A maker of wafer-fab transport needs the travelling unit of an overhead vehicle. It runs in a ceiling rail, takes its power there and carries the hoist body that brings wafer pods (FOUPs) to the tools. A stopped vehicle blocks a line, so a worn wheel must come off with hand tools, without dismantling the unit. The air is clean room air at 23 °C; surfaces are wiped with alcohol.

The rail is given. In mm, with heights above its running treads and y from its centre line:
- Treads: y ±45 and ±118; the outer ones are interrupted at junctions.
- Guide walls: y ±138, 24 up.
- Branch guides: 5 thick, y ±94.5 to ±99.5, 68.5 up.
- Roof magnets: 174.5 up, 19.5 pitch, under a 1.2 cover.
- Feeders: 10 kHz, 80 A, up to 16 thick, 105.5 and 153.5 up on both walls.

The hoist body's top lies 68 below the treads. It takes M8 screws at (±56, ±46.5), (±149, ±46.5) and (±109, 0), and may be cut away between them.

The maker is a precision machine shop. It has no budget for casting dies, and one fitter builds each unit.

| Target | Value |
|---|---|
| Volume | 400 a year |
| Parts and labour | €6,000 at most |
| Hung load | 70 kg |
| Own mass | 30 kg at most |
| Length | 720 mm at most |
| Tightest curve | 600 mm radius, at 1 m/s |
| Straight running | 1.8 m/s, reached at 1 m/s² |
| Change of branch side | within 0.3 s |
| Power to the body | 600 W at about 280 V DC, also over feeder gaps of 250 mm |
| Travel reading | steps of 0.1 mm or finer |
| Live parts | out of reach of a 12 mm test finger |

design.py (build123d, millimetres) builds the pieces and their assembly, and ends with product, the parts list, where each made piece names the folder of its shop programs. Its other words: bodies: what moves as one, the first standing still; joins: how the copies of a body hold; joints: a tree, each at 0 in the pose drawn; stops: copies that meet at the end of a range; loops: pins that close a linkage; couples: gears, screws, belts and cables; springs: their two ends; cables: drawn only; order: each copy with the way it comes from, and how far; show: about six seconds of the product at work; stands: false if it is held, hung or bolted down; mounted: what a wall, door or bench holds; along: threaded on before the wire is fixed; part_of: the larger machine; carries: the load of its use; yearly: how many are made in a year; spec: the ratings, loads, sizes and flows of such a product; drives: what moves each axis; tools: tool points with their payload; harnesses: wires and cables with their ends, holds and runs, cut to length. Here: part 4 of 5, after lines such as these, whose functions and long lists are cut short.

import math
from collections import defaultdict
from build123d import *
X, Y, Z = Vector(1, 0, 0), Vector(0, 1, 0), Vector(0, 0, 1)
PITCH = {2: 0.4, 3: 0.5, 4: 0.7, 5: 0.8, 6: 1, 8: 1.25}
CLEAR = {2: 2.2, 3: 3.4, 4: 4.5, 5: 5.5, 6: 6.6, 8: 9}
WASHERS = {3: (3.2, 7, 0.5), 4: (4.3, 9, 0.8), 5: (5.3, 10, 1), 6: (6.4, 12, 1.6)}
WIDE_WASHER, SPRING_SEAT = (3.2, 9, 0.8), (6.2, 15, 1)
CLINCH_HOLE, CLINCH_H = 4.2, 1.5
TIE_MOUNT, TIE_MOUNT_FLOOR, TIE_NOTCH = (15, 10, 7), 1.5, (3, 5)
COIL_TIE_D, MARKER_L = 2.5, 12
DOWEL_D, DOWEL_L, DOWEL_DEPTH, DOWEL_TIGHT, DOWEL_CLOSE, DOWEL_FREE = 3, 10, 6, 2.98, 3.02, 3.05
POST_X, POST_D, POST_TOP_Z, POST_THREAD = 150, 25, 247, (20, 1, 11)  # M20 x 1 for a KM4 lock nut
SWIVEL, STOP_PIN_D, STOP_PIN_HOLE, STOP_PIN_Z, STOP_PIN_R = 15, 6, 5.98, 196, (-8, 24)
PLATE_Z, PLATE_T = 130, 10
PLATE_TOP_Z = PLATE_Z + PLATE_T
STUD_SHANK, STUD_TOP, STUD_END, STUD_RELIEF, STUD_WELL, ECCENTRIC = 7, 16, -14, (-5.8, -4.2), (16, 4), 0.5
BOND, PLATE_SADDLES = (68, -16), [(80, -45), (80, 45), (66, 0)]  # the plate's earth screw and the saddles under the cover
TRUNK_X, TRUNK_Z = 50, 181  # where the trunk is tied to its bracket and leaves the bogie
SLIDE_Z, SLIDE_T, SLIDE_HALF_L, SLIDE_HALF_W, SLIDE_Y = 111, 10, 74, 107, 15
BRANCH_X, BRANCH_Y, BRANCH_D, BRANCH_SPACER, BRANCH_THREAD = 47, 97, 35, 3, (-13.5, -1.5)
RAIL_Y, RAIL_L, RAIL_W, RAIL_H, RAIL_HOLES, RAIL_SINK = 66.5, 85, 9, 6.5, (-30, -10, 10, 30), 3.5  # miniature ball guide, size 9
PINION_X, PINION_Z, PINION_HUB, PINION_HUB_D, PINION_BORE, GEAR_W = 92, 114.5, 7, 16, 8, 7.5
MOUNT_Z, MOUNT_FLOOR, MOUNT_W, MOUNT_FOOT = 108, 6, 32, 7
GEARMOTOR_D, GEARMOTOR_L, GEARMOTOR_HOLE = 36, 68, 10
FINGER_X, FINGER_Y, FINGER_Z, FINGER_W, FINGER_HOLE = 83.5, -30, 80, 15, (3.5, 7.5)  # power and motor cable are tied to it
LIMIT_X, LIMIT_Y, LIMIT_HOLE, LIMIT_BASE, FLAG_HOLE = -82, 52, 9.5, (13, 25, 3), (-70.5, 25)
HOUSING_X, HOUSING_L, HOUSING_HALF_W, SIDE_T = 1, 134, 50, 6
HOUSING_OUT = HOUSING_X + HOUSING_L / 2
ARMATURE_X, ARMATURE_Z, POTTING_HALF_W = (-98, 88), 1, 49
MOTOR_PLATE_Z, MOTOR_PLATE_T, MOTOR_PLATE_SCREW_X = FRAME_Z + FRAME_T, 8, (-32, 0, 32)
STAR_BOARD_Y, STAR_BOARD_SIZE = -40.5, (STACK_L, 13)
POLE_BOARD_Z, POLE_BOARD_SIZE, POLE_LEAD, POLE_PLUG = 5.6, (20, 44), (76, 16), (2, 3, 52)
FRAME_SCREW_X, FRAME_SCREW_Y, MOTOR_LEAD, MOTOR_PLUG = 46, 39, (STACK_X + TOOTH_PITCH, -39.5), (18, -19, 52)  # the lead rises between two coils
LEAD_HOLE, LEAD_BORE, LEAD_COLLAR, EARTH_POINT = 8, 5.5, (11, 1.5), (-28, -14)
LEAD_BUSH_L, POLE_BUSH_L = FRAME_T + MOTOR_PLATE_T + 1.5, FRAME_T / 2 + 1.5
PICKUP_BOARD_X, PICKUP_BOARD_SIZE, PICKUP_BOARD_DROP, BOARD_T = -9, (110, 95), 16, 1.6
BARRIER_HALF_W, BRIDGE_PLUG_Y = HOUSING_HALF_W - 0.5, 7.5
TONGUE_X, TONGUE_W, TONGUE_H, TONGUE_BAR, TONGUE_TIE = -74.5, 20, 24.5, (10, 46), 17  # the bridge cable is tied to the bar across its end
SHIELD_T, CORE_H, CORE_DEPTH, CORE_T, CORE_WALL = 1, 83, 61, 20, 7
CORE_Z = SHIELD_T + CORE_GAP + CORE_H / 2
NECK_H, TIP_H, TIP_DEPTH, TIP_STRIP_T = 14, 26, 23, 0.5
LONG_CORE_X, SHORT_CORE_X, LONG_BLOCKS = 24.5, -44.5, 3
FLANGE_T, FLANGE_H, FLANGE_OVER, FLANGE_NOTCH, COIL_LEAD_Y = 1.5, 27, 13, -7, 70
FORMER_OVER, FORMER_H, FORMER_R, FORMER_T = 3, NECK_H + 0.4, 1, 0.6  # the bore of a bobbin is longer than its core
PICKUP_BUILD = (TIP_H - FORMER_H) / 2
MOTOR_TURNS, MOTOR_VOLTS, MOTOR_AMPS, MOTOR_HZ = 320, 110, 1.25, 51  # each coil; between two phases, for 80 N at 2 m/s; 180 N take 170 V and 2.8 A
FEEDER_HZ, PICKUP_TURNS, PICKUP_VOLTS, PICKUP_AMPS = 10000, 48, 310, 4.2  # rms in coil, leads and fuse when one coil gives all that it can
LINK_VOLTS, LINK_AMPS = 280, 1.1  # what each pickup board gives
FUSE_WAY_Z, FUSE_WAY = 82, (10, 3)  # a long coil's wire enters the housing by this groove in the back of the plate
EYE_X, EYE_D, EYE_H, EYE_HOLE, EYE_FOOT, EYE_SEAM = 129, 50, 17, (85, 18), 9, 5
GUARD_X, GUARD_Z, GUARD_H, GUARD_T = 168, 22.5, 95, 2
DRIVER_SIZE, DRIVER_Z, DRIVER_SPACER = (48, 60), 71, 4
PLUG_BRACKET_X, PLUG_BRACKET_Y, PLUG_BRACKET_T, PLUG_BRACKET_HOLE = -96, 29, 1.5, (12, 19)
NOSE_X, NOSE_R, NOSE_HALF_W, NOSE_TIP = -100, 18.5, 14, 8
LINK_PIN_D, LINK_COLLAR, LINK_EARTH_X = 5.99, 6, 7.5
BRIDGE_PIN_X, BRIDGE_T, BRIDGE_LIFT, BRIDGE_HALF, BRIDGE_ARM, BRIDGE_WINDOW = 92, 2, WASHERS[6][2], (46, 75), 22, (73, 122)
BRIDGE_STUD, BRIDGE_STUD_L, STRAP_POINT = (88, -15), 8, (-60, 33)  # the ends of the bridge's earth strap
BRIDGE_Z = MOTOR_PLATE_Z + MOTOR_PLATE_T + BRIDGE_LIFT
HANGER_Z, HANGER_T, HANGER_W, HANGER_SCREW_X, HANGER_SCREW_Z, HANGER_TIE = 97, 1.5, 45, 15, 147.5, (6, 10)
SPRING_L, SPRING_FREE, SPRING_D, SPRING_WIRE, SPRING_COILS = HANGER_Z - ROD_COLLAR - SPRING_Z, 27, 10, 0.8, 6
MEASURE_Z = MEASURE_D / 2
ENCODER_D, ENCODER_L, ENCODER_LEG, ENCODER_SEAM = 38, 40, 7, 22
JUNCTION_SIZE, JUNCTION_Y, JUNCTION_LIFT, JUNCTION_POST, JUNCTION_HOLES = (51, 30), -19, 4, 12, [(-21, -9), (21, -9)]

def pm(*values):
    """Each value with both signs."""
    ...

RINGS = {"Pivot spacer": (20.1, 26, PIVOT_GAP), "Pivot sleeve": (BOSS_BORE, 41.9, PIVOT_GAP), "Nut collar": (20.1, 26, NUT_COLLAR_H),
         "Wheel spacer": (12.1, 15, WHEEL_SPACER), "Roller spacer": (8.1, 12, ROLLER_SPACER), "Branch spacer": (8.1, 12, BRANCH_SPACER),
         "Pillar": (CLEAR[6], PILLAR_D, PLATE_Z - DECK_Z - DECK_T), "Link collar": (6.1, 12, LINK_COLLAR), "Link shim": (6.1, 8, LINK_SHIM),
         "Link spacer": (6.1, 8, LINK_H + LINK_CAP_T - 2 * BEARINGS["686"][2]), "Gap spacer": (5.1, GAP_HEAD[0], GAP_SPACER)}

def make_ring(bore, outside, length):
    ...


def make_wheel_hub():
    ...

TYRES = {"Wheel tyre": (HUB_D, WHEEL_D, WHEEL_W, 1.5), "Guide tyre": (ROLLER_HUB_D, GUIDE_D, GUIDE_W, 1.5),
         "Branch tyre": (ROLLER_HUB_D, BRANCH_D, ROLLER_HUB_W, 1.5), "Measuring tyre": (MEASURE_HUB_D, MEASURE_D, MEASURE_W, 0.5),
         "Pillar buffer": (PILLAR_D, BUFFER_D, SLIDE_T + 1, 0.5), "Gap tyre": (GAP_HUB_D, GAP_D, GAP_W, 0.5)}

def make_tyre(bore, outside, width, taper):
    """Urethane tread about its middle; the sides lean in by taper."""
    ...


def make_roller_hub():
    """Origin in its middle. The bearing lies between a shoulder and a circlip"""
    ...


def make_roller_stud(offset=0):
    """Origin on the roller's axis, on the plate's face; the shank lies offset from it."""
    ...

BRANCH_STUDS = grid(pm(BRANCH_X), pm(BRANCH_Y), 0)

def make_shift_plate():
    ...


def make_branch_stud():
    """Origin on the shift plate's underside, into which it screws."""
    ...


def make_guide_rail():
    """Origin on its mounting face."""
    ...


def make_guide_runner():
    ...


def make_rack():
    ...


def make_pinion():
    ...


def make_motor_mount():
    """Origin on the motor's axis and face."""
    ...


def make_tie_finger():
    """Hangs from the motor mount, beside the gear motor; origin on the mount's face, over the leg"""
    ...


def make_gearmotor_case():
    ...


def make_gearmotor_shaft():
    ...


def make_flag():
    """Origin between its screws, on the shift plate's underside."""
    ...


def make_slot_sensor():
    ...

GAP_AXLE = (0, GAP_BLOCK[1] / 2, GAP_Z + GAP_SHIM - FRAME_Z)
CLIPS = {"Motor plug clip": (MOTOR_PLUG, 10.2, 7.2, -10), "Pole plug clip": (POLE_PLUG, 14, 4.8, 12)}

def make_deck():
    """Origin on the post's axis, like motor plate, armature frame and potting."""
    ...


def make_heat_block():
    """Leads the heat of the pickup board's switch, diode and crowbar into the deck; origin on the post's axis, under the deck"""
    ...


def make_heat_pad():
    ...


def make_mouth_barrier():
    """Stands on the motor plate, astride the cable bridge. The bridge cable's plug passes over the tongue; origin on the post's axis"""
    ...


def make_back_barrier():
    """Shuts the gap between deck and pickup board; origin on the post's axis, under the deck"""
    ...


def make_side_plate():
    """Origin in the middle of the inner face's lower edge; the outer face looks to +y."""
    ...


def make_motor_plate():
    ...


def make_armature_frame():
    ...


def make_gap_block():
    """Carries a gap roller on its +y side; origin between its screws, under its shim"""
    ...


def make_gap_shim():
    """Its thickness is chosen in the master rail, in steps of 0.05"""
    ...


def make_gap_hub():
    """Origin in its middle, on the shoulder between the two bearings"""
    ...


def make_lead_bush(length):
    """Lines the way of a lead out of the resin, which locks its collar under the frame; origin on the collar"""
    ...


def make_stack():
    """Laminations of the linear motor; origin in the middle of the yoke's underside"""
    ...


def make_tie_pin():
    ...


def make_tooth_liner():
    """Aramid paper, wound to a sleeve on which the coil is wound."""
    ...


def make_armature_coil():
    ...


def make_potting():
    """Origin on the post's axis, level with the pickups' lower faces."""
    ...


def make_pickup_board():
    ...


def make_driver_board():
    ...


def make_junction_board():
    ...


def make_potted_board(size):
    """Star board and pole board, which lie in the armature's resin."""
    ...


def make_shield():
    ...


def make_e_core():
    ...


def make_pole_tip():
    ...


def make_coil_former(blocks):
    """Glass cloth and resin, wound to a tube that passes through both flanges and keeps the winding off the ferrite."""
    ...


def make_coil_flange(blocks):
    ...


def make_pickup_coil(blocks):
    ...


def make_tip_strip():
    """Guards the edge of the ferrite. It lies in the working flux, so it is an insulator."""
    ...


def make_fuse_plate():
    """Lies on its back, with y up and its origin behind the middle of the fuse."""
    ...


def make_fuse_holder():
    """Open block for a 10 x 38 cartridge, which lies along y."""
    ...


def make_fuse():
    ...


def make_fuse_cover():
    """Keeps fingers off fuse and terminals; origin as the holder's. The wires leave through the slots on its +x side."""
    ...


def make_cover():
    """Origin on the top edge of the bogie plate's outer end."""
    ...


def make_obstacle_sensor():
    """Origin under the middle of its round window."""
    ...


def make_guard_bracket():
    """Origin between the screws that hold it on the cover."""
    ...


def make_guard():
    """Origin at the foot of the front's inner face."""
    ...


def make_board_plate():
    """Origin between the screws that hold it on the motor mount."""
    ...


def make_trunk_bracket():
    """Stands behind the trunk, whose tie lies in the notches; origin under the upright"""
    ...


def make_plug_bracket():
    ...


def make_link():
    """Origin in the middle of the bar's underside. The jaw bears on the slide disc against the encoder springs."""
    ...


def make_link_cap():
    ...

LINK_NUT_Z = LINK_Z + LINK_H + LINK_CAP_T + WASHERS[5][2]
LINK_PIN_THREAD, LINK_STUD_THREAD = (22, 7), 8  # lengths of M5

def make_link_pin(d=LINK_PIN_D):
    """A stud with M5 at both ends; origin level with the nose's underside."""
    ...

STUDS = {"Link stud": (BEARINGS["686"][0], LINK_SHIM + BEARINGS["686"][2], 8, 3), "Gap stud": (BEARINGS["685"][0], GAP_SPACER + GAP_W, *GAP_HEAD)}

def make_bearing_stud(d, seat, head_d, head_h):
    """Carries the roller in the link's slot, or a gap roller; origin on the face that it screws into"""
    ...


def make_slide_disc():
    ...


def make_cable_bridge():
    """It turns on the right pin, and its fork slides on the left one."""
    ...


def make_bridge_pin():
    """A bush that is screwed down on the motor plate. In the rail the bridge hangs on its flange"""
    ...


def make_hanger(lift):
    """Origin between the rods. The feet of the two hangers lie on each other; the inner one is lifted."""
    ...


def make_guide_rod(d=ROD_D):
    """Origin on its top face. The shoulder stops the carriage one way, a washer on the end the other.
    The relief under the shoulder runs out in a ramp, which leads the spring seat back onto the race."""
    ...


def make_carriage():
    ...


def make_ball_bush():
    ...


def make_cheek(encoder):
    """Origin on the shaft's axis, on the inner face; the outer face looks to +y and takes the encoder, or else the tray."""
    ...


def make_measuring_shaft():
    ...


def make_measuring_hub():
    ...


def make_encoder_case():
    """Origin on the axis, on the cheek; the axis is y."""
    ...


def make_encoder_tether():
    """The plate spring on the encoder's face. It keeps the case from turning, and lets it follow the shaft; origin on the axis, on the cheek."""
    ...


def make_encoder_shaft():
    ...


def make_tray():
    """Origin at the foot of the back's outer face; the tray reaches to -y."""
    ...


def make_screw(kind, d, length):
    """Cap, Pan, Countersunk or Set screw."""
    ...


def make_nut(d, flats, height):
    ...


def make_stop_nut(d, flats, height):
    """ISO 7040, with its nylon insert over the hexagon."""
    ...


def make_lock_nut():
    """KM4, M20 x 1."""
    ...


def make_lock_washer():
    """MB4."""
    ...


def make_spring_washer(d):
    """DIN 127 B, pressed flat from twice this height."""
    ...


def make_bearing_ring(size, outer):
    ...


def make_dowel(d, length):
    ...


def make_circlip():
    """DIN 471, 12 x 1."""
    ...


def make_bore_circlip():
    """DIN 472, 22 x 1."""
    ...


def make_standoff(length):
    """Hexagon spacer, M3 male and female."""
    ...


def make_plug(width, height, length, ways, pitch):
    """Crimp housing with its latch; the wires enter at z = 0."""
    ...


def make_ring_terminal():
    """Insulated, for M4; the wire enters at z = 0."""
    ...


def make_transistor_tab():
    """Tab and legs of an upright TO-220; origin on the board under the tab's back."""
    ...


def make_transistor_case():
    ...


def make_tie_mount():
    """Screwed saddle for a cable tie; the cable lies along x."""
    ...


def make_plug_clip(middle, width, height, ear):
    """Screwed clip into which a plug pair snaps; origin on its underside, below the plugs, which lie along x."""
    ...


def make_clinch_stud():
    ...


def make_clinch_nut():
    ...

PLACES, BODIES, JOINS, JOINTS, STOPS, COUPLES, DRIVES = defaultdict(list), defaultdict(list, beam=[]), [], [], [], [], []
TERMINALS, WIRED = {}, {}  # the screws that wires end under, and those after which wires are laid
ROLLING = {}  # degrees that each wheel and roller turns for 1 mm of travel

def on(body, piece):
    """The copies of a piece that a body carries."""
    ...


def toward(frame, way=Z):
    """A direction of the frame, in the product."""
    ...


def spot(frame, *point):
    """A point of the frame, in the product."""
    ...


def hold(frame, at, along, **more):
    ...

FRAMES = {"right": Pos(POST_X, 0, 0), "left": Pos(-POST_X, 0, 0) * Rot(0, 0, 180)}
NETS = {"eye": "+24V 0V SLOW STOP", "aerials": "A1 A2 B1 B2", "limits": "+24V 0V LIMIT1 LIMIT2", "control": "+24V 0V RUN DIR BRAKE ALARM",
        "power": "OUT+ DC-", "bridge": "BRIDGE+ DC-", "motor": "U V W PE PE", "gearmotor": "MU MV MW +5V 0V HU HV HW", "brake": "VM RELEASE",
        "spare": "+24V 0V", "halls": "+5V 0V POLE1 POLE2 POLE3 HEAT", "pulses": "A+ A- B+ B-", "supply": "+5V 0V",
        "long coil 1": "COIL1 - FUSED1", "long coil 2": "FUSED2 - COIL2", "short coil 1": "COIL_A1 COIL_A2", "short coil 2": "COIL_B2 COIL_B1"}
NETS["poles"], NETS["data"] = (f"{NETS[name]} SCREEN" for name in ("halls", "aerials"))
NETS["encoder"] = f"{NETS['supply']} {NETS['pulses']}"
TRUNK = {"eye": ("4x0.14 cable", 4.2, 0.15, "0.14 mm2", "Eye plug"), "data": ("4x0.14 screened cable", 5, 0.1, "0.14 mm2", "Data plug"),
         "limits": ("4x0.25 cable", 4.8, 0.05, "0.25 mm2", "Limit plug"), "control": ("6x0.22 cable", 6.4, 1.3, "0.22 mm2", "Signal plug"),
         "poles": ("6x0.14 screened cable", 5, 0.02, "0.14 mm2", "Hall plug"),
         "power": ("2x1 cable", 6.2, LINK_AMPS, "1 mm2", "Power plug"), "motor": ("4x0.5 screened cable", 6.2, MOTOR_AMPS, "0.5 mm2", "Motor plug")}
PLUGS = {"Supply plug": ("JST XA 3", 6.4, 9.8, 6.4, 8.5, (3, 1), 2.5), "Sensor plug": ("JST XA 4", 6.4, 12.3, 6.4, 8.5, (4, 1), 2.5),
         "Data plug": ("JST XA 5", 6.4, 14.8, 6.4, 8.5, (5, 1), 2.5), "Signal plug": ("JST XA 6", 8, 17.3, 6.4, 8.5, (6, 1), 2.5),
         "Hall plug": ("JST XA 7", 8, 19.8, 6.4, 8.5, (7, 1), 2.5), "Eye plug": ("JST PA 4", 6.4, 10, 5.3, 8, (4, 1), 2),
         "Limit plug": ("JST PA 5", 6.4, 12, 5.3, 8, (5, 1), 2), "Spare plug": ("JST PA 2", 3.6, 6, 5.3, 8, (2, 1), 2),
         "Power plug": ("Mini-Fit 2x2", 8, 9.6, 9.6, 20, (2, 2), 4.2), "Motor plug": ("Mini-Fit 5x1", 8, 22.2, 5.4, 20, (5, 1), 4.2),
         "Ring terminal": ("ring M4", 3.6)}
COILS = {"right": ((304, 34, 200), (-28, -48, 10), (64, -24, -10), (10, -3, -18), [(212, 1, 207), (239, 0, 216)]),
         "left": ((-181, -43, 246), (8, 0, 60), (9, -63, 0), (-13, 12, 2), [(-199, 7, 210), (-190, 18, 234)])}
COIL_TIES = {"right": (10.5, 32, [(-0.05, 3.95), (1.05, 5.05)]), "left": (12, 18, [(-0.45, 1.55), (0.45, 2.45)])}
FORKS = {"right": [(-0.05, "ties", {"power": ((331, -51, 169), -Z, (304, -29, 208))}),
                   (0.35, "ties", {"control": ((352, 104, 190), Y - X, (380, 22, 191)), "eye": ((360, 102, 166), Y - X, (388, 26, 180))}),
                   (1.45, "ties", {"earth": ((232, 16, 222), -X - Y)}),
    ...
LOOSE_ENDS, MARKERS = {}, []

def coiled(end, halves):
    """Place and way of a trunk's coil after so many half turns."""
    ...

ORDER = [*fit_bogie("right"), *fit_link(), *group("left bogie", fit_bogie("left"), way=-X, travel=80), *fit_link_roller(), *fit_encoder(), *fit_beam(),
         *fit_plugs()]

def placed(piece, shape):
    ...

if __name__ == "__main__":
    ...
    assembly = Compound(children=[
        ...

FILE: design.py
        *placed("Wheel hub", make_wheel_hub()),  # Wheel hub
        *placed("Wheel tyre", make_tyre(*TYRES["Wheel tyre"])),  # Wheel tyre
        *placed("Wheel spacer", make_ring(*RINGS["Wheel spacer"])),  # Wheel spacer
        *placed("Roller hub", make_roller_hub()),  # Roller hub
        *placed("Guide tyre", make_tyre(*TYRES["Guide tyre"])),  # Guide tyre
        *placed("Branch tyre", make_tyre(*TYRES["Branch tyre"])),  # Branch tyre
        *placed("Roller stud", make_roller_stud()),  # Roller stud
        *placed("Eccentric stud", make_roller_stud(ECCENTRIC)),  # Eccentric stud
        *placed("Roller spacer", make_ring(*RINGS["Roller spacer"])),  # Roller spacer
        *placed("Shift plate", make_shift_plate()),  # Shift plate
        *placed("Branch stud", make_branch_stud()),  # Branch stud
        *placed("Branch spacer", make_ring(*RINGS["Branch spacer"])),  # Branch spacer
        *placed("Rack", make_rack()),  # Rack
        *placed("Pinion", make_pinion()),  # Pinion
        *placed("Motor mount", make_motor_mount()),  # Motor mount
        *placed("Tie finger", make_tie_finger()),  # Tie finger
        *placed("Flag", make_flag()),  # Flag
        *placed("Pillar", make_ring(*RINGS["Pillar"])),  # Pillar
        *placed("Pillar buffer", make_tyre(*TYRES["Pillar buffer"])),  # Pillar buffer
        *placed("Deck", make_deck()),  # Deck
        *placed("Heat block", make_heat_block()),  # Heat block
        *placed("Mouth barrier", make_mouth_barrier()),  # Mouth barrier
        *placed("Back barrier", make_back_barrier()),  # Back barrier
        *placed("Side plate", make_side_plate()),  # Side plate
        *placed("Motor plate", make_motor_plate()),  # Motor plate
        *placed("Armature frame", make_armature_frame()),  # Armature frame
        *placed("Gap block", make_gap_block()),  # Gap block
        *placed("Gap shim", make_gap_shim()),  # Gap shim
        *placed("Gap stud", make_bearing_stud(*STUDS["Gap stud"])),  # Gap stud
        *placed("Gap spacer", make_ring(*RINGS["Gap spacer"])),  # Gap spacer
        *placed("Gap hub", make_gap_hub()),  # Gap hub
        *placed("Gap tyre", make_tyre(*TYRES["Gap tyre"])),  # Gap tyre
        *placed("Lead bush", make_lead_bush(LEAD_BUSH_L)),  # Lead bush
        *placed("Pole bush", make_lead_bush(POLE_BUSH_L)),  # Pole bush
        *placed("Armature stack", make_stack()),  # Armature stack
        *placed("Tie pin", make_tie_pin()),  # Tie pin
        *placed("Tooth liner", make_tooth_liner()),  # Tooth liner
        *placed("Armature coil", make_armature_coil()),  # Armature coil
        *placed("Star board", make_potted_board(STAR_BOARD_SIZE)),  # Star board
        *placed("Pole board", make_potted_board(POLE_BOARD_SIZE)),  # Pole board
        *placed("Potting", make_potting()),  # Potting
        *placed("Pickup shield", make_shield()),  # Pickup shield
        *placed("E core", make_e_core()),  # E core
        *placed("Pole tip", make_pole_tip()),  # Pole tip
        *placed("Long coil former", make_coil_former(LONG_BLOCKS)),  # Long coil former
        *placed("Short coil former", make_coil_former(1)),  # Short coil former
        *placed("Long coil flange", make_coil_flange(LONG_BLOCKS)),  # Long coil flange
        *placed("Short coil flange", make_coil_flange(1)),  # Short coil flange
        *placed("Long pickup coil", make_pickup_coil(LONG_BLOCKS)),  # Long pickup coil
        *placed("Short pickup coil", make_pickup_coil(1)),  # Short pickup coil
        *placed("Tip strip", make_tip_strip()),  # Tip strip
        *placed("Pickup board", make_pickup_board()),  # Pickup board
        *placed("Driver board", make_driver_board()),  # Driver board
        *placed("Junction board", make_junction_board()),  # Junction board
        *placed("Fuse plate", make_fuse_plate()),  # Fuse plate
        *placed("Cover", make_cover()),  # Cover
        *placed("Guard bracket", make_guard_bracket()),  # Guard bracket
        *placed("Guard", make_guard()),  # Guard
        *placed("Board plate", make_board_plate()),  # Board plate
        *placed("Plug bracket", make_plug_bracket()),  # Plug bracket
        *placed("Trunk bracket", make_trunk_bracket()),  # Trunk bracket
        *placed("Link", make_link()),  # Link
        *placed("Link cap", make_link_cap()),  # Link cap
        *placed("Link pin", make_link_pin()),  # Link pin
        *placed("Link stud", make_bearing_stud(*STUDS["Link stud"])),  # Link stud
        *placed("Link shim", make_ring(*RINGS["Link shim"])),  # Link shim
        *placed("Link collar", make_ring(*RINGS["Link collar"])),  # Link collar
        *placed("Link spacer", make_ring(*RINGS["Link spacer"])),  # Link spacer
        *placed("Slide disc", make_slide_disc()),  # Slide disc
        *placed("Cable bridge", make_cable_bridge()),  # Cable bridge
        *placed("Bridge pin", make_bridge_pin()),  # Bridge pin
        *placed("Outer hanger", make_hanger(0)),  # Outer hanger
        *placed("Inner hanger", make_hanger(HANGER_T)),  # Inner hanger
        *placed("Guide rod", make_guide_rod()),  # Guide rod
        *placed("Encoder spring", make_ring(SPRING_D - 2 * SPRING_WIRE, SPRING_D, SPRING_L)),  # Encoder spring
        *placed("Carriage", make_carriage()),  # Carriage
        *placed("Encoder cheek", make_cheek(encoder=True)),  # Encoder cheek
        *placed("Tray cheek", make_cheek(encoder=False)),  # Tray cheek
        *placed("Measuring shaft", make_measuring_shaft()),  # Measuring shaft
        *placed("Measuring hub", make_measuring_hub()),  # Measuring hub
        *placed("Measuring tyre", make_tyre(*TYRES["Measuring tyre"])),  # Measuring tyre
        *placed("Tray", make_tray()),  # Tray
        *placed("Gearmotor case", make_gearmotor_case()),  # Gearmotor case
        *placed("Gearmotor shaft", make_gearmotor_shaft()),  # Gearmotor shaft
        *placed("Guide rail", make_guide_rail()),  # Guide rail
        *placed("Guide runner", make_guide_runner()),  # Guide runner
        *placed("Slot sensor", make_slot_sensor()),  # Slot sensor
        *placed("Obstacle sensor", make_obstacle_sensor()),  # Obstacle sensor
        *placed("Encoder case", make_encoder_case()),  # Encoder case
        *placed("Encoder shaft", make_encoder_shaft()),  # Encoder shaft
        *placed("Encoder tether", make_encoder_tether()),  # Encoder tether
        *placed("Heat pad", make_heat_pad()),  # Heat pad
        *placed("Ball bush", make_ball_bush()),  # Ball bush
        *placed("Fuse holder", make_fuse_holder()),  # Fuse holder
        *placed("Fuse", make_fuse()),  # Fuse
        *placed("Fuse cover", make_fuse_cover()),  # Fuse cover
        *placed("Signal plug", make_plug(*PLUGS["Signal plug"][2:])),  # Signal plug
        *placed("Sensor plug", make_plug(*PLUGS["Sensor plug"][2:])),  # Sensor plug
        *placed("Supply plug", make_plug(*PLUGS["Supply plug"][2:])),  # Supply plug
        *placed("Data plug", make_plug(*PLUGS["Data plug"][2:])),  # Data plug
        *placed("Hall plug", make_plug(*PLUGS["Hall plug"][2:])),  # Hall plug
        *placed("Eye plug", make_plug(*PLUGS["Eye plug"][2:])),  # Eye plug
        *placed("Limit plug", make_plug(*PLUGS["Limit plug"][2:])),  # Limit plug
        *placed("Power plug", make_plug(*PLUGS["Power plug"][2:])),  # Power plug
        *placed("Motor plug", make_plug(*PLUGS["Motor plug"][2:])),  # Motor plug
        *placed("Spare plug", make_plug(*PLUGS["Spare plug"][2:])),  # Spare plug
        *placed("Ring terminal", make_ring_terminal()),  # Ring terminal
        *placed("PNP case", make_transistor_case()),  # PNP case
        *placed("PNP tab", make_transistor_tab()),  # PNP tab
        *placed("NPN case", make_transistor_case()),  # NPN case
        *placed("NPN tab", make_transistor_tab()),  # NPN tab
        *placed("Tie mount", make_tie_mount()),  # Tie mount
        *placed("Motor plug clip", make_plug_clip(*CLIPS["Motor plug clip"])),  # Motor plug clip
        *placed("Pole plug clip", make_plug_clip(*CLIPS["Pole plug clip"])),  # Pole plug clip
        *placed("Lock nut", make_lock_nut()),  # Lock nut
        *placed("Lock washer", make_lock_washer()),  # Lock washer
        *placed("Stop pin", make_dowel(STOP_PIN_D, STOP_PIN_R[1] - STOP_PIN_R[0])),  # Stop pin
        *placed("Dowel", make_dowel(DOWEL_D, DOWEL_L)),  # Dowel
        *placed("Circlip", make_circlip()),  # Circlip
        *placed("Bore circlip", make_bore_circlip()),  # Bore circlip
        *placed("Board standoff", make_standoff(PICKUP_BOARD_DROP)),  # Board standoff
        *placed("Guard standoff", make_standoff(GUARD_X - ARMATURE_X[1])),  # Guard standoff
        *placed("Board post", make_standoff(JUNCTION_POST)),  # Board post
        *placed("Board spacer", make_ring(CLEAR[2], 4, DRIVER_SPACER)),  # Board spacer
        *placed("Spring seat", make_ring(*SPRING_SEAT)),  # Spring seat
        *placed("Clinch standoff", make_ring(3, CLINCH_HOLE, JUNCTION_LIFT)),  # Clinch standoff
        *placed("Clinch nut M3", make_clinch_nut()),  # Clinch nut M3
        *placed("Clinch stud M3", make_clinch_stud()),  # Clinch stud M3
        *placed("Nut M3", make_nut(3, 5.5, 2.4)),  # Nut M3
        *placed("Stop nut M5", make_stop_nut(5, 8, 4.7)),  # Stop nut M5
        *placed("Stop nut M6", make_stop_nut(6, 10, 5.2)),  # Stop nut M6
        *placed("Thin nut M6", make_nut(6, 10, 3)),  # Thin nut M6
        *placed("Washer M3", make_ring(*WASHERS[3])),  # Washer M3
        *placed("Washer M4", make_ring(*WASHERS[4])),  # Washer M4
        *placed("Washer M5", make_ring(*WASHERS[5])),  # Washer M5
        *placed("Washer M6", make_ring(*WASHERS[6])),  # Washer M6
        *placed("Wide washer M3", make_ring(*WIDE_WASHER)),  # Wide washer M3
        *placed("Spring washer M3", make_spring_washer(3)),  # Spring washer M3
        *placed("Spring washer M4", make_spring_washer(4)),  # Spring washer M4
        *placed("Inner ring 685", make_bearing_ring("685", outer=False)),  # Inner ring 685
        *placed("Outer ring 685", make_bearing_ring("685", outer=True)),  # Outer ring 685
        *placed("Inner ring 686", make_bearing_ring("686", outer=False)),  # Inner ring 686
        *placed("Outer ring 686", make_bearing_ring("686", outer=True)),  # Outer ring 686
        *placed("Inner ring 608", make_bearing_ring("608", outer=False)),  # Inner ring 608
        *placed("Outer ring 608", make_bearing_ring("608", outer=True)),  # Outer ring 608
        *placed("Inner ring 6901", make_bearing_ring("6901", outer=False)),  # Inner ring 6901
        *placed("Outer ring 6901", make_bearing_ring("6901", outer=True)),  # Outer ring 6901
        *placed("Inner ring 6004", make_bearing_ring("6004", outer=False)),  # Inner ring 6004
        *placed("Outer ring 6004", make_bearing_ring("6004", outer=True)),  # Outer ring 6004
        *placed("Cap screw M3x8", make_screw("Cap", 3, 8)),  # Cap screw M3x8
        *placed("Cap screw M3x10", make_screw("Cap", 3, 10)),  # Cap screw M3x10
        *placed("Cap screw M3x12", make_screw("Cap", 3, 12)),  # Cap screw M3x12
        *placed("Cap screw M3x16", make_screw("Cap", 3, 16)),  # Cap screw M3x16
        *placed("Cap screw M4x8", make_screw("Cap", 4, 8)),  # Cap screw M4x8
        *placed("Cap screw M4x16", make_screw("Cap", 4, 16)),  # Cap screw M4x16
        *placed("Cap screw M4x20", make_screw("Cap", 4, 20)),  # Cap screw M4x20
        *placed("Cap screw M5x16", make_screw("Cap", 5, 16)),  # Cap screw M5x16
        *placed("Cap screw M6x30", make_screw("Cap", 6, 30)),  # Cap screw M6x30
        *placed("Countersunk screw M3x12", make_screw("Countersunk", 3, 12)),  # Countersunk screw M3x12
        *placed("Countersunk screw M4x12", make_screw("Countersunk", 4, 12)),  # Countersunk screw M4x12
        *placed("Countersunk screw M4x16", make_screw("Countersunk", 4, 16)),  # Countersunk screw M4x16
        *placed("Pan screw M2x8", make_screw("Pan", 2, 8)),  # Pan screw M2x8
        *placed("Pan screw M3x6", make_screw("Pan", 3, 6)),  # Pan screw M3x6
        *placed("Pan screw M3x8", make_screw("Pan", 3, 8)),  # Pan screw M3x8
        *placed("Pan screw M3x10", make_screw("Pan", 3, 10)),  # Pan screw M3x10
        *placed("Pan screw M4x8", make_screw("Pan", 4, 8)),  # Pan screw M4x8
        *placed("Set screw M3x4", make_screw("Set", 3, 4)),  # Set screw M3x4
        *placed("Set screw M4x4", make_screw("Set", 4, 4)),  # Set screw M4x4
    ])

ALLOY, STAINLESS, TURNED, HARD, ACETAL = "aluminium 6061-T6", "stainless steel 304", "stainless steel 303", "stainless steel 440C", "acetal (POM)"
BRONZE = "phosphor bronze"
STUD_STEEL = "stainless steel 17-4PH"  # bar that is sold aged to H1150
BENDING_ALLOY, LAMINATE, FERRITE, CORE_STEEL, WINDING = "aluminium 5052-H32", "G10 laminate", "ceramic ferrite MnZn", "electrical steel M400-50A", "copper winding"
CHAMPAGNE, GOLD, SATIN, STEEL, GREEN = "#c4b898 anodised aluminium", "#c9ab6c anodised aluminium", "#b9b7aa anodised aluminium", "stainless steel", "#1f6b3c plastic"
GEARMOTOR = "brushless planetary gear motor 24 V 20 W, 27:1, with holding brake"

BALL_GUIDE = f"miniature linear ball guide, size {RAIL_W}, {RAIL_L} long"
ENCODER = "hollow-shaft rotary encoder 38 mm with tether, 5 V 0.4 W, 2000 pulses"
SCREW_NORMS = {"Cap": "ISO4762", "Pan": "ISO7045", "Countersunk": "ISO10642", "Set": "ISO4026"}
CORE_COLOURS = defaultdict(lambda: "red black white green yellow brown grey", motor="red black white green-yellow green-yellow", power="black black",
                           eye="brown blue white yellow", limits="blue black white green", pulses="white black grey blue", supply="white black")


def thread(d, start, end, male=True, pitch=None, at=((0, 0),)):
    """Threads along a piece's z."""
    return [{"male": male, "d": d, "pitch": pitch or PITCH[d], "from": [*p[:2], start], "to": [*p[:2], end]} for p in at]


def made(folder, material, finish, **more):
    return {"folder": folder, "material": material, "finish": finish, **more}


def bought(name, finish, **more):
    return {"bought": name, "finish": finish, **more}


def standoff(length, finish=STEEL, material="brass C360"):
    return bought(f"hexagon spacer M3 x {length}, male and female", finish, material=material,
                  threads=thread(3, 0, -6) + thread(3, length, length - 8, male=False))


def led(frame, *points):
    """Points along which the fitter leads a run."""
    return [spot(frame, *p) for p in points]


def socket(copy, by, frame, at, out, row=Y):
    return {"on": copy, "by": by, "at": spot(frame, *at), "out": toward(frame, out), "row": toward(frame, row)}


def header(body, board, ref):
    return {"board": on(body, f"{board} board")[0], "ref": ref, "keyed": "by the length of its wires"}


def pads(body, board):
    """Wires that are soldered into a board before it is potted, and rise from it."""
    card, = on(body, f"{board} board")
    return {"board": card, "ref": "J1", "out": [0, 0, 1], "after": card}


def dressed(*via, **more):
    return {"via": list(via), "dressed": True, **more}


def tied(body, k, d):
    """A bundle d across, on one of a body's saddles."""
    saddle = on(body, "Tie mount")[k]
    return hold(PLACES["Tie mount"][int(saddle.rpartition("-")[2]) - 1], (0, 0, TIE_MOUNT[2] + d / 2), X, tie=saddle)


def cable(name, kind, d, amps, start, end, first=1):
    """Its cores go from pin 1 onward at the start to pin first onward at the end."""
    return {"kind": kind, "d": d, "from": start, "to": end,
            "cores": [[net, str(k + 1), str(k + first), CORE_COLOURS[name].split()[k], amps] for k, net in enumerate(NETS[name].split())]}


def wires(size, colours, nets, amps, start, end, first=1):
    return [[net, f"{start}.{k + 1}", f"{end}.{k + first}", f"{size} {colour}", amps] for k, (net, colour) in enumerate(zip(nets.split(), colours.split()))]


def curve(start, points, end):
    """The free length of a smooth run from one hold through points to another, and the points."""
    way = led(Location(), *points)
    line = Edge.make_spline([Vector(p) for p in (start["at"], *way, end["at"])], [Vector(start["along"]), Vector(end["along"])])
    return [math.ceil(line.length), *way]


def add_tail(harness, end, fork, name, at, way, bare=None):
    """From a fork to a plug; where the jacket is stripped back, the cores go on alone."""
    world, start, strip, plug = Location(), harness["holds"][fork], f"{name} strip", f"{name} plug"
    harness["ends"][plug] = LOOSE_ENDS[f"{end} {name}"]
    if name in TRUNK:
        kind, d, amps, cores, _ = TRUNK[name]
        harness["cables"].append(cable(name, kind, d, amps, name, strip if bare else plug))
        if bare:
            jacket = Edge.make_tangent_arc(start["at"], start["along"], spot(world, *bare))
            start = harness["ends"][strip] = {"by": "strip", "body": f"{end} bogie", **hold(world, bare, jacket % 1)}
            harness["runs"].append([fork, round(jacket.length, 1), strip])
            harness["wires"] += wires(cores, CORE_COLOURS[name], NETS[name], amps, strip, plug)
    harness["runs"].append([strip if bare else fork, *curve(start, [], hold(world, at, way)), plug])


def trunk(end):
    """From a bogie's motor, boards and sensor to the vehicle body. It is plugged and tied on the open motor plate, and goes in with the armature;
    its plugs on the pickup board lie in the two mouths of the housing. It is led up to the bogie plate when the outer end is built."""
    bogie, frame, world, way = f"{end} bogie", FRAMES[end], Location(), COILS[end][4]
    housed, built = {"after": f"@{end} armature"}, {"after": on(bogie, "Obstacle sensor")[0]}
    ends = {"motor": {**socket(on(bogie, "Motor plug clip")[0], "Micro-Fit 2x3", frame, MOTOR_PLUG, X), "mates": f"{end.capitalize()} armature lead.plug"},
            "halls": {**socket(on(bogie, "Pole plug clip")[0], "JST PH 6", frame, POLE_PLUG, X), "mates": f"{end.capitalize()} pole lead.plug"},
            "poles": {"by": "strip", "body": bogie, **hold(frame, (24, 4, 52.5), (-1, -0.15, -0.08))},
            "power": header(bogie, "Pickup", "J3") | housed, "limits": header(bogie, "Pickup", "J9") | housed,
            "data": {"by": "strip", "body": bogie, **hold(frame, (-24, 28, 56), -X)}, "aerials": header(bogie, "Pickup", "J10") | housed,
            "control": {"by": "strip", "body": bogie, **hold(frame, (116, 46, 58), -Z)}, "driver": header(bogie, "Driver", "J1") | built,
            "eye": socket(on(bogie, "Obstacle sensor")[0], "lead", frame, (EYE_HOLE[0] - 7, 0, PLATE_TOP_Z + EYE_FOOT), -X) | built,
            "earth": socket(TERMINALS[end, "bond"], "ring M4", frame, (*BOND, PLATE_TOP_Z), -X, Z) | built}
    holds = {"heavy": hold(frame, (FINGER_X - 1, -23.5, FINGER_Z), (1, -0.1, 0.3), tie=on(bogie, "Tie finger")[0]) | housed,
             "light": hold(frame, (84, 25.5, 70), (1, 0, 0.2)), "riser": hold(frame, (116, 47, 112), (0, 0.2, 1)),
             "heavy tie": tied(bogie, 0, 12) | built, "light tie": tied(bogie, 1, 13) | built,
             "eye tie": tied(bogie, 2, TRUNK["eye"][1]) | built, "housing tie": tied(bogie, 3, 9),
             "root": hold(frame, (TRUNK_X, 0, TRUNK_Z), (0.1, 0, 1), tie=on(bogie, "Trunk bracket")[0]) | built}
    notch, to_root = ({s: led(frame, *((x, s * y, z) for x, y, z in points)) for s in pm(1)}
                      for points in ([(112, 48, 133), (99, 47, 148)], [(59, 37, 152), (49, 16, 155)]))
    runs = [["motor", 65, "heavy"], ["power", 28, "heavy"], ["halls", 21, "poles"], ["poles", 69, "light"],
            ["limits", 86, *led(frame, (-42, 23, 59), (-15, 21, 55)), "housing tie"], ["data", 40.5, "housing tie"],
            ["housing tie", 70, "light"], dressed("aerials", 42, *led(frame, (-45, 35, 61)), "data", cover="twisted"),
            {"via": ["heavy", 123, *led(frame, (107, -31, 90), (117, -42, 108)), *notch[-1], "heavy tie", 86, *to_root[-1], "root"], "cover": "sleeve"},
            ["light", 66, *led(frame, (104, 29, 79), (114, 39, 95)), "riser"], {"via": ["control", 55, "riser"], "cover": "light grey spiral"},
            {"via": ["riser", 63, *notch[1], "light tie", 86, *to_root[1], "root"], "cover": "sleeve"},  # against the cover's edges
            ["eye", 12, "eye tie", 43, "root"],
            # With this loop the earth is the last wire to come taut if the trunk is dragged through its tie.
            dressed("earth", 90, *led(frame, (47, -11, 142), (47, 7, 142), (58, 15, 145), (66, 9, 155), (55, 2, 165)), "root"),
            dressed("driver", 72, *led(frame, (128, 17, 25), (126, 25, 21), (120, 38, 25), (116, 45, 40)), "control", cover="white sleeve")]
    harness = {"name": f"{end.capitalize()} trunk", "after": WIRED[end, "motor plate"], "ends": ends, "holds": holds, "runs": runs, "cables": [],
               "wires": [*(wire for name, nets, plug in (("control", "control", "driver"), ("data", "aerials", "aerials"), ("poles", "halls", "halls"))
                           for wire in wires(TRUNK[name][3], CORE_COLOURS[name], NETS[nets], TRUNK[name][2], name, plug)),
                         ["PE", "earth.1", "earth plug.1", "AWG18 green-yellow"]]}
    last, before = "root", None
    for k, (halves, wrap, tails) in enumerate(FORKS[end]):
        fork = f"fork {k + 1}"
        holds[fork] = hold(world, *coiled(end, halves))
        if k:
            points = round(4 * (halves - before))
            way = [coiled(end, before + (halves - before) * (q + 1) / (points + 1))[0] for q in range(points)]
        runs.append({"via": [last, *curve(holds[last], way, holds[fork]), fork], **({"cover": wrap} if wrap else {})})
        for name, tail in tails.items():
            add_tail(harness, end, fork, name, *tail)
        last, before = fork, halves
    return harness


def coil_ties(end):
    """They keep a trunk coiled in the crate, and are cut when the vehicle body is fitted."""
    (r, span, ties), shift, loops = COIL_TIES[end], Vector(COILS[end][3]), []
    half = [((span / 2, -r, 0), X), ((span / 2 + r, 0, 0), Y), ((span / 2, r, 0), -X)]
    for first, last in ties:
        start, way = coiled(end, first)
        band = Plane((start + coiled(end, last)[0]) / 2, x_dir=shift - way * shift.dot(way), z_dir=way).location
        points = [[f"{end} bogie", spot(side, *at), toward(side, along)] for side in (band, band * Rot(0, 0, 180)) for at, along in half]
        loops.append({"d": COIL_TIE_D, "finish": "black plastic", "through": points + points[:1]})
    return loops


def armature_lead(end):
    bogie, frame, (x, y) = f"{end} bogie", FRAMES[end], MOTOR_LEAD
    potted = {"after": on(bogie, "Pole plug clip")[0]}
    return {"name": f"{end.capitalize()} armature lead", "after": on(bogie, "Star board")[0],
            "ends": {"coils": pads(bogie, "Star"),
                     "earth": socket(TERMINALS[end, "earth"], "ring M4", frame, (*EARTH_POINT, MOTOR_PLATE_Z + MOTOR_PLATE_T), X, Z) | potted,
                     "plug": {**socket(on(bogie, "Motor plug clip")[0], "Micro-Fit 2x3", frame, MOTOR_PLUG, -X),
                              "mates": f"{end.capitalize()} trunk.motor", "fitted_in_place": True} | potted},
            "runs": [dressed("coils", 78, *led(frame, (x, y, 55), (-6, y + 2, 55), (-6, -22, 53)), "plug"), dressed("earth", 28, "plug")],
            "wires": [*wires("AWG22", "red black white", NETS["motor"], MOTOR_AMPS, "coils", "plug"),
                      *(["PE", "earth.1", f"plug.{pin}", "AWG20 green-yellow"] for pin in (4, 5))]}


def pole_lead(end):
    """Out of the resin, and between the fuse plates into the housing."""
    bogie, frame, (x, y) = f"{end} bogie", FRAMES[end], POLE_LEAD
    return {"name": f"{end.capitalize()} pole lead", "after": on(bogie, "Pole board")[0],
            "ends": {"board": pads(bogie, "Pole"),
                     "plug": {**socket(on(bogie, "Pole plug clip")[0], "JST PH 6", frame, POLE_PLUG, -X),
                              "mates": f"{end.capitalize()} trunk.halls", "fitted_in_place": True, "after": on(bogie, "Pole plug clip")[0]}},
            "runs": [dressed("board", 177, *led(frame, (x, y, 57), (55, -4, 55), (15, -11, 50), (-16, -17, 56), (-19, 3, 52)), "plug")],
            "cables": [cable("halls", "6x0.05 cable", 2.8, TRUNK["poles"][2], "board", "plug")]}


def long_coil_leads(end, k):
    """One end of the winding goes to the pickup board, the other through the fuse on its side."""
    bogie, frame, s = f"{end} bogie", FRAMES[end], pm(1)[k]
    coil, (lower, upper), gap = on(bogie, "Long pickup coil")[k], TERMINALS[end, k], HOUSING_OUT + FUSE_WAY[1] / 2
    tip = HOUSING_X + LONG_CORE_X + LONG_BLOCKS * CORE_T / 2 + FORMER_OVER + PICKUP_BUILD
    name, after = f"{end.capitalize()} long coil {k + 1}", WIRED[end, "pickups"]
    to_fuse, to_board, from_fuse = (led(frame, *((x, s * y, z) for x, y, z in way)) for way in (
        [(75, 68, 37), (81, 64, 27), (88, 57, 22.5)],
        [(gap, 68, 63), (gap, 60, FUSE_WAY_Z), (gap, 44, FUSE_WAY_Z)],
        [(93, 52, 116), (105, 50, 116), (108, 40, 110), (108, 31, 103), (101, 27, 96), (84, 26, 92), (68, 28, 88)]))
    return [{"name": f"{name} start", "after": after,
             "ends": {"coil": socket(coil, "lead", frame, (tip, s * COIL_LEAD_Y, CORE_Z - 3), X), "fuse": lower},
             "runs": [dressed("coil", 46, *to_fuse, "fuse")], "wires": [[f"START{k + 1}", "coil.1", "fuse.1", "AWG18 black silicone", PICKUP_AMPS]]},
            {"name": f"{name} finish", "after": after,
             "ends": {"coil": socket(coil, "lead", frame, (tip - 2, s * COIL_LEAD_Y, CORE_Z + TIP_H / 2 - 2), (X + Z).normalized()),
                      "board": header(bogie, "Pickup", f"J{k + 1}"), "fuse": upper},
             "runs": [dressed("coil", 63, *to_board, "board"), dressed("fuse", 102, *from_fuse, "board")],
             "wires": [[f"COIL{k + 1}", "coil.1", f"board.{2 + s}", "AWG18 black silicone", PICKUP_AMPS],
                       [f"FUSED{k + 1}", "fuse.1", f"board.{2 - s}", "AWG18 black silicone", PICKUP_AMPS]]}]


def short_coil_leads(end, k):
    bogie, frame, s = f"{end} bogie", FRAMES[end], pm(1)[k]
    tip = HOUSING_X + SHORT_CORE_X - CORE_T / 2 - FORMER_OVER - PICKUP_BUILD
    return [{"name": f"{end.capitalize()} short coil {k + 1}", "after": WIRED[end, "pickups"],
             "ends": {"coil": socket(on(bogie, "Short pickup coil")[k], "lead", frame, (tip, s * COIL_LEAD_Y, CORE_Z), -X, Z),
                      "board": header(bogie, "Pickup", f"J{k + 7}")},
             "runs": [dressed("coil", 70, *led(frame, (-72, s * 65, 44), (-70, s * 55, 52), (-70, s * 49, 68), (-73, s * 41, 82)), "board", cover="twisted")],
             "wires": wires("AWG24", "black black", NETS[f"short coil {k + 1}"], TRUNK["data"][2], "coil", "board")}]


def spare_lead(end):
    """24 V for a further sensor; its plug hangs free. Neither end fits a short coil's socket."""
    bogie, frame = f"{end} bogie", FRAMES[end]
    length, *way = {"right": [31, (-78, -15, 87)], "left": [50, (-82, -11, 81), (-98, -3, 87)]}[end]
    return {"name": f"{end.capitalize()} spare lead", "after": WIRED[end, "pickups"],
            "ends": {"board": header(bogie, "Pickup", "J11"), "plug": LOOSE_ENDS[f"{end} spare"]},
            "runs": [dressed("board", length, *led(frame, *way), "plug")], "wires": wires("AWG26", "blue black", NETS["spare"], 0.02, "board", "plug")}


def limit_leads(end, k):
    """The sensor's own wires end in a plug at the bracket, from where a short lead goes on to the pickup board."""
    bogie, frame, s = f"{end} bogie", FRAMES[end], pm(1)[k]
    x, y, name, nets = PLUG_BRACKET_X - 4, s * PLUG_BRACKET_Y, f"{end.capitalize()} limit {k + 1}", f"+24V 0V LIMIT{k + 1}"
    upper, lower = ({**socket(on(bogie, "Plug bracket")[k], "JST PH 3", frame, (x, y, 106), out), "mates": f"{name} {other}.plug"}
                    for out, other in ((Z, "lead"), (-Z, "sensor")))
    return [{"name": f"{name} sensor", "after": f"@{end} armature",
             "ends": {"sensor": socket(on(bogie, "Slot sensor")[k], "lead", frame, (LIMIT_X - LIMIT_BASE[0] / 2, s * LIMIT_Y, PLATE_Z - 5), -X), "plug": upper},
             "runs": [dressed("sensor", 40, *led(frame, (x, s * 46, 125), (x, s * 34, 123)), "plug")],
             "wires": wires("AWG26", "blue black white", nets, 0.02, "sensor", "plug")},
            {"name": f"{name} lead", "after": WIRED[end, "pickups"], "ends": {"plug": lower, "board": header(bogie, "Pickup", f"J{k + 5}")},
             "runs": [dressed("plug", 48, *led(frame, (x + 1, y, 91), (x + 12, s * 26, 84)), "board")],
             "wires": wires("AWG26", "blue black white", nets, 0.02, "plug", "board")}]


def gearmotor_lead(end):
    bogie, frame = f"{end} bogie", FRAMES[end]
    way = led(frame, (108, -12, 34), (118, -15, 35), (131, -14, 37), (139, -6, 48), (141, 4, 61), (143, 13, 72))
    return {"name": f"{end.capitalize()} gearmotor lead", "after": on(bogie, "Obstacle sensor")[0],
            "ends": {"motor": socket(on(bogie, "Gearmotor case")[0], "lead", frame, (PINION_X + 8, -8, MOUNT_Z - GEARMOTOR_L), -Z),
                     "driver": header(bogie, "Driver", "J2")},
            "runs": [dressed("motor", 95, *way, "driver", cover="twisted")],
            "wires": wires("AWG26", "red blue violet yellow orange grey brown white", NETS["gearmotor"], 1.2, "motor", "driver")}


def brake_lead(end):
    bogie, frame = f"{end} bogie", FRAMES[end]
    return {"name": f"{end.capitalize()} brake lead", "after": on(bogie, "Obstacle sensor")[0],
            "ends": {"brake": socket(on(bogie, "Gearmotor case")[0], "lead", frame, (PINION_X + 12, 4, MOUNT_Z - GEARMOTOR_L), -Z),
                     "driver": header(bogie, "Driver", "J3")},
            "runs": [dressed("brake", 54, *led(frame, (112, 3, 32), (132, 2, 31), (142, 3, 38)), "driver", cover="twisted")],
            "wires": wires("AWG26", "orange yellow", NETS["brake"], 0.1, "brake", "driver")}


def bridge_cable():
    """Joins the two bogies' rectifiers, so that either feeds both over a gap in the feeders. It flexes between the ties on tongue and bridge."""
    world, y, z = Location(), -(BRIDGE_HALF[1] + BRIDGE_WINDOW[1] / 2) / 2, BRIDGE_Z - 4
    tongue_z = MOTOR_PLATE_Z + MOTOR_PLATE_T + TONGUE_H + 4
    holds, ways = {}, {}
    for end, s in zip(("left", "right"), pm(1)):
        holds[f"{end} tie"] = hold(world, (s * 13, y, z), X, tie="Cable bridge-1")
        holds[f"{end} tongue"] = hold(world, (s * (POST_X + TONGUE_X), s * BRIDGE_PLUG_Y - TONGUE_TIE, tongue_z), (0.3, s, 0),
                                      tie=on(f"{end} bogie", "Mouth barrier")[0])
        ways[end] = led(world, (s * 66, -45, 66), (s * 56, -61, 50), (s * 42, y, z - 2))
    return {"name": "Bridge cable", "after": WIRED["bogies"], "ends": {end: header(f"{end} bogie", "Pickup", "J4") for end in FRAMES}, "holds": holds,
            "runs": [{"via": ["left", 27, "left tongue", 110, *ways["left"], "left tie", 26,
                              "right tie", 115, *ways["right"][::-1], "right tongue", 27, "right"], "cover": "light grey spiral"}],
            "wires": [[net, f"left.{k + 1}", f"right.{k + 1}", f"AWG16 {colour} silicone", LINK_AMPS]
                      for k, (net, colour) in enumerate(zip(NETS["bridge"].split(), ("blue", "black")))]}


def bridge_strap():
    """Earths the cable bridge, in a wide loop round its pivot."""
    frame = FRAMES["right"]
    return {"name": "Bridge strap", "after": WIRED["right", "motor plate"],
            "ends": {"bridge": socket("Clinch stud M3-1", "ring M3", Location(), (*BRIDGE_STUD, BRIDGE_Z + BRIDGE_T), X, Z),
                     "plate": socket(TERMINALS["strap"], "ring M4", frame, (*STRAP_POINT, MOTOR_PLATE_Z + MOTOR_PLATE_T), X, Z)},
            "runs": [["bridge", 72, *led(frame, (-37, -5, 52), (-33, 9, 52), (-37, 24, 50)), "plate"]],
            "wires": [["PE", "bridge.1", "plate.1", "AWG18 green-yellow silicone"]]}


def encoder_lead():
    return {"name": "Encoder lead", "after": "@tray",
            "ends": {"encoder": socket("Encoder case-1", "lead", Location(), (ENCODER_D / 2, 52, MEASURE_Z), X),
                     "board": header("encoder carriage", "Junction", "J1")},
            "runs": [dressed("encoder", 125, *led(Location(), (33, 40, 22), (30, 15, 30), (30, -15, 38), (29, -32, 43), (21, -40, 37)), "board")],
            "cables": [cable("encoder", "3x2x0.08 grey twisted pair cable", 3.2, 0.08, "encoder", "board")]}


def encoder_cable():
    """From the tray up the hanger; its spare length is tucked through the beam's windows."""
    body, world = "encoder carriage", Location()
    arch = led(world, (1, -12, 160), (0, 0, 184), (-1, 6, 206), (-16, -6, 218), (-38, -20, 206), (-62, -20, 193))
    tucked = led(world, (-104, 26, 210), (-106, 44, 235), (-120, 62, 224), (-140, 76, 194))
    return {"name": "Encoder cable",
            "ends": {"pulses": header(body, "Junction", "J2"), "supply": header(body, "Junction", "J3"),
                     "pulses plug": LOOSE_ENDS["pulses"], "supply plug": LOOSE_ENDS["supply"],
                     "tail": {"by": "strip", "body": "beam", **hold(world, (-143, 104, 181), (0.3, 0.9, 0))}},
            "holds": {"fork": hold(world, (1, -42, 50), (0.1, -0.1, 1)),
                      "tie": hold(world, (HANGER_TIE[0], -16, HANGER_Z + HANGER_TIE[1]), (0, -0.15, -1), tie="Inner hanger-1"),
                      "wrap": hold(world, (4.5, -17.5, 130), (-0.2, 0, 1)),
                      "mount": tied("beam", 0, 9)},
            "runs": [["pulses", 33, "fork"], ["supply", 39, "fork"], {"via": ["fork", 70, *led(world, (4, -37, 80)), "tie", 23.2, "wrap"], "cover": "ties"},
                     {"via": ["wrap", 190, *arch, "mount", 175, *tucked, "tail"], "cover": "light grey spiral"},
                     ["tail", 88, "pulses plug"], ["tail", 108, "supply plug"]],
            "cables": [cable("pulses", "2x2x0.14 twisted pair robot cable", 4.6, 0.02, "pulses", "tail", first=3),
                       cable("supply", "2x0.14 robot cable", 4.2, 0.1, "supply", "tail")],
            "wires": [*wires("AWG26", CORE_COLOURS["supply"], NETS["supply"], 0.1, "supply plug", "tail"),
                      *wires("AWG26", CORE_COLOURS["pulses"], NETS["pulses"], 0.02, "pulses plug", "tail", first=3)]}


def run(travel):
    """Every wheel and roller after so many mm along the rail."""
    return {name: round(rate * travel) for name, rate in ROLLING.items()}


product = {
    "name": "Travelling unit of an overhead FOUP vehicle",
    "yearly": 400,
    "part_of": "overhead hoist vehicle",
    "stands": False,  # it hangs in its rail, with the beam bolted to the vehicle body
    "mounted": ["Beam-1"],
    "pieces": {
        "Beam": made("beam", ALLOY, CHAMPAGNE),
        "Bearing cap": made("bearing_cap", ALLOY, CHAMPAGNE),
        "Post": made("post", TURNED, STEEL, threads=thread(POST_THREAD[0], POST_TOP_Z - PLATE_Z, POST_TOP_Z - PLATE_Z - POST_THREAD[2], pitch=POST_THREAD[1])),
        "Pivot spacer": made("pivot_spacer", TURNED, STEEL),
        "Pivot sleeve": made("pivot_sleeve", TURNED, STEEL),
        "Nut collar": made("nut_collar", TURNED, STEEL),
        "Right bogie plate": made("right_bogie_plate", ALLOY, GOLD),
        "Left bogie plate": made("left_bogie_plate", ALLOY, GOLD, threads=thread(5, PLATE_T, 0, male=False, at=[(NOSE_X, 0)])),
        "Axle block": made("axle_block", ALLOY, SATIN),
        "Stub axle": made("stub_axle", TURNED, STEEL),
        "Wheel hub": made("wheel_hub", TURNED, STEEL),
        "Wheel tyre": made("wheel_tyre", "cast polyurethane", "#8a5a30 plastic"),
        "Wheel spacer": made("wheel_spacer", TURNED, STEEL),
        "Roller hub": made("roller_hub", ALLOY, SATIN),
        "Guide tyre": made("guide_tyre", "cast polyurethane", "#3a3d3c plastic"),
        "Branch tyre": made("branch_tyre", "cast polyurethane", "#3a3d3c plastic"),
        "Roller stud": made("roller_stud", STUD_STEEL, STEEL, threads=thread(6, STUD_END, STUD_RELIEF[0])),
        "Eccentric stud": made("eccentric_stud", STUD_STEEL, STEEL, threads=thread(6, STUD_END, STUD_RELIEF[0], at=[(ECCENTRIC, 0)])),
        "Roller spacer": made("roller_spacer", TURNED, STEEL),
        "Shift plate": made("shift_plate", ALLOY, SATIN, threads=thread(6, 0, SLIDE_T, male=False, at=BRANCH_STUDS)),
        "Branch stud": made("branch_stud", STUD_STEEL, STEEL, threads=thread(6, *BRANCH_THREAD)),
        "Branch spacer": made("branch_spacer", TURNED, STEEL),
        "Rack": made("rack", BRONZE, "bronze"),
        "Pinion": made("pinion", TURNED, STEEL),
        "Motor mount": made("motor_mount", ALLOY, GOLD),
        "Tie finger": made("tie_finger", STAINLESS, STEEL),
        "Flag": made("flag", STAINLESS, STEEL),
        "Pillar": made("pillar", ALLOY, SATIN),
        "Pillar buffer": made("pillar_buffer", "cast polyurethane", "#3a3d3c plastic"),
        "Deck": made("deck", ALLOY, SATIN),
        "Heat block": made("heat_block", ALLOY, SATIN),
        "Mouth barrier": made("mouth_barrier", STAINLESS, STEEL),
        "Back barrier": made("back_barrier", "PC V0", "clear"),
        "Side plate": made("side_plate", ALLOY, SATIN),
        "Motor plate": made("motor_plate", ALLOY, SATIN),
        "Armature frame": made("armature_frame", ALLOY, SATIN),
        "Gap block": made("gap_block", ALLOY, SATIN, threads=[{"male": False, "d": 5, "pitch": PITCH[5], "from": list(GAP_AXLE),
                                                               "to": [0, -GAP_AXLE[1], GAP_AXLE[2]]}]),
        "Gap shim": made("gap_shim", STAINLESS, STEEL),
        "Gap stud": made("gap_stud", STUD_STEEL, STEEL, threads=thread(5, -LINK_STUD_THREAD - 1, -1)),
        "Gap spacer": made("gap_spacer", TURNED, STEEL),
        "Gap hub": made("gap_hub", TURNED, STEEL),
        "Gap tyre": made("gap_tyre", "cast polyurethane", "#3a3d3c plastic"),
        "Lead bush": made("lead_bush", ACETAL, "white plastic"),
        "Pole bush": made("pole_bush", ACETAL, "white plastic"),
        "Armature stack": made("armature_stack", CORE_STEEL, "steel"),
        "Tie pin": made("tie_pin", TURNED, STEEL),
        "Tooth liner": made("tooth_liner", "insulation winding", "#e6dcc0 plastic"),
        "Armature coil": made("armature_coil", WINDING, "copper"),
        "Star board": made("star_board", "FR4", GREEN),
        "Pole board": made("pole_board", "FR4", GREEN),
        "Potting": made("potting", "cast epoxy", "#c98a2b plastic"),
        "Pickup shield": made("pickup_shield", BENDING_ALLOY, "aluminium"),
        "E core": made("e_core", FERRITE, "#5d625f plastic"),
        "Pole tip": made("pole_tip", FERRITE, "#747976 plastic"),
        "Long coil former": made("long_coil_former", "insulation winding", "black plastic"),
        "Short coil former": made("short_coil_former", "insulation winding", "black plastic"),
        "Long coil flange": made("long_coil_flange", LAMINATE, "black plastic"),
        "Short coil flange": made("short_coil_flange", LAMINATE, "black plastic"),
        "Long pickup coil": made("long_pickup_coil", WINDING, "#c9964e plastic"),
        "Short pickup coil": made("short_pickup_coil", WINDING, "#9fa678 plastic"),
        "Tip strip": made("tip_strip", LAMINATE, "#c98a5c plastic"),
        "Pickup board": made("pickup_board", "FR4", GREEN),
        "Driver board": made("driver_board", "FR4", GREEN),
        "Junction board": made("junction_board", "FR4", GREEN),
        "Fuse plate": made("fuse_plate", ALLOY, SATIN),
        "Cover": made("cover", STAINLESS, "chrome"),
        "Guard bracket": made("guard_bracket", STAINLESS, STEEL),
        "Guard": made("guard", "PC", "clear"),
        "Board plate": made("board_plate", STAINLESS, STEEL),
        "Plug bracket": made("plug_bracket", STAINLESS, STEEL),
        "Trunk bracket": made("trunk_bracket", STAINLESS, STEEL),
        "Link": made("link", ALLOY, SATIN),
        "Link cap": made("link_cap", ALLOY, CHAMPAGNE),
        "Link pin": made("link_pin", STUD_STEEL, STEEL, threads=thread(5, -LINK_COLLAR - LINK_PIN_THREAD[0], -LINK_COLLAR)
                         + thread(5, LINK_NUT_Z - PLATE_Z + LINK_PIN_THREAD[1], LINK_NUT_Z - PLATE_Z)),
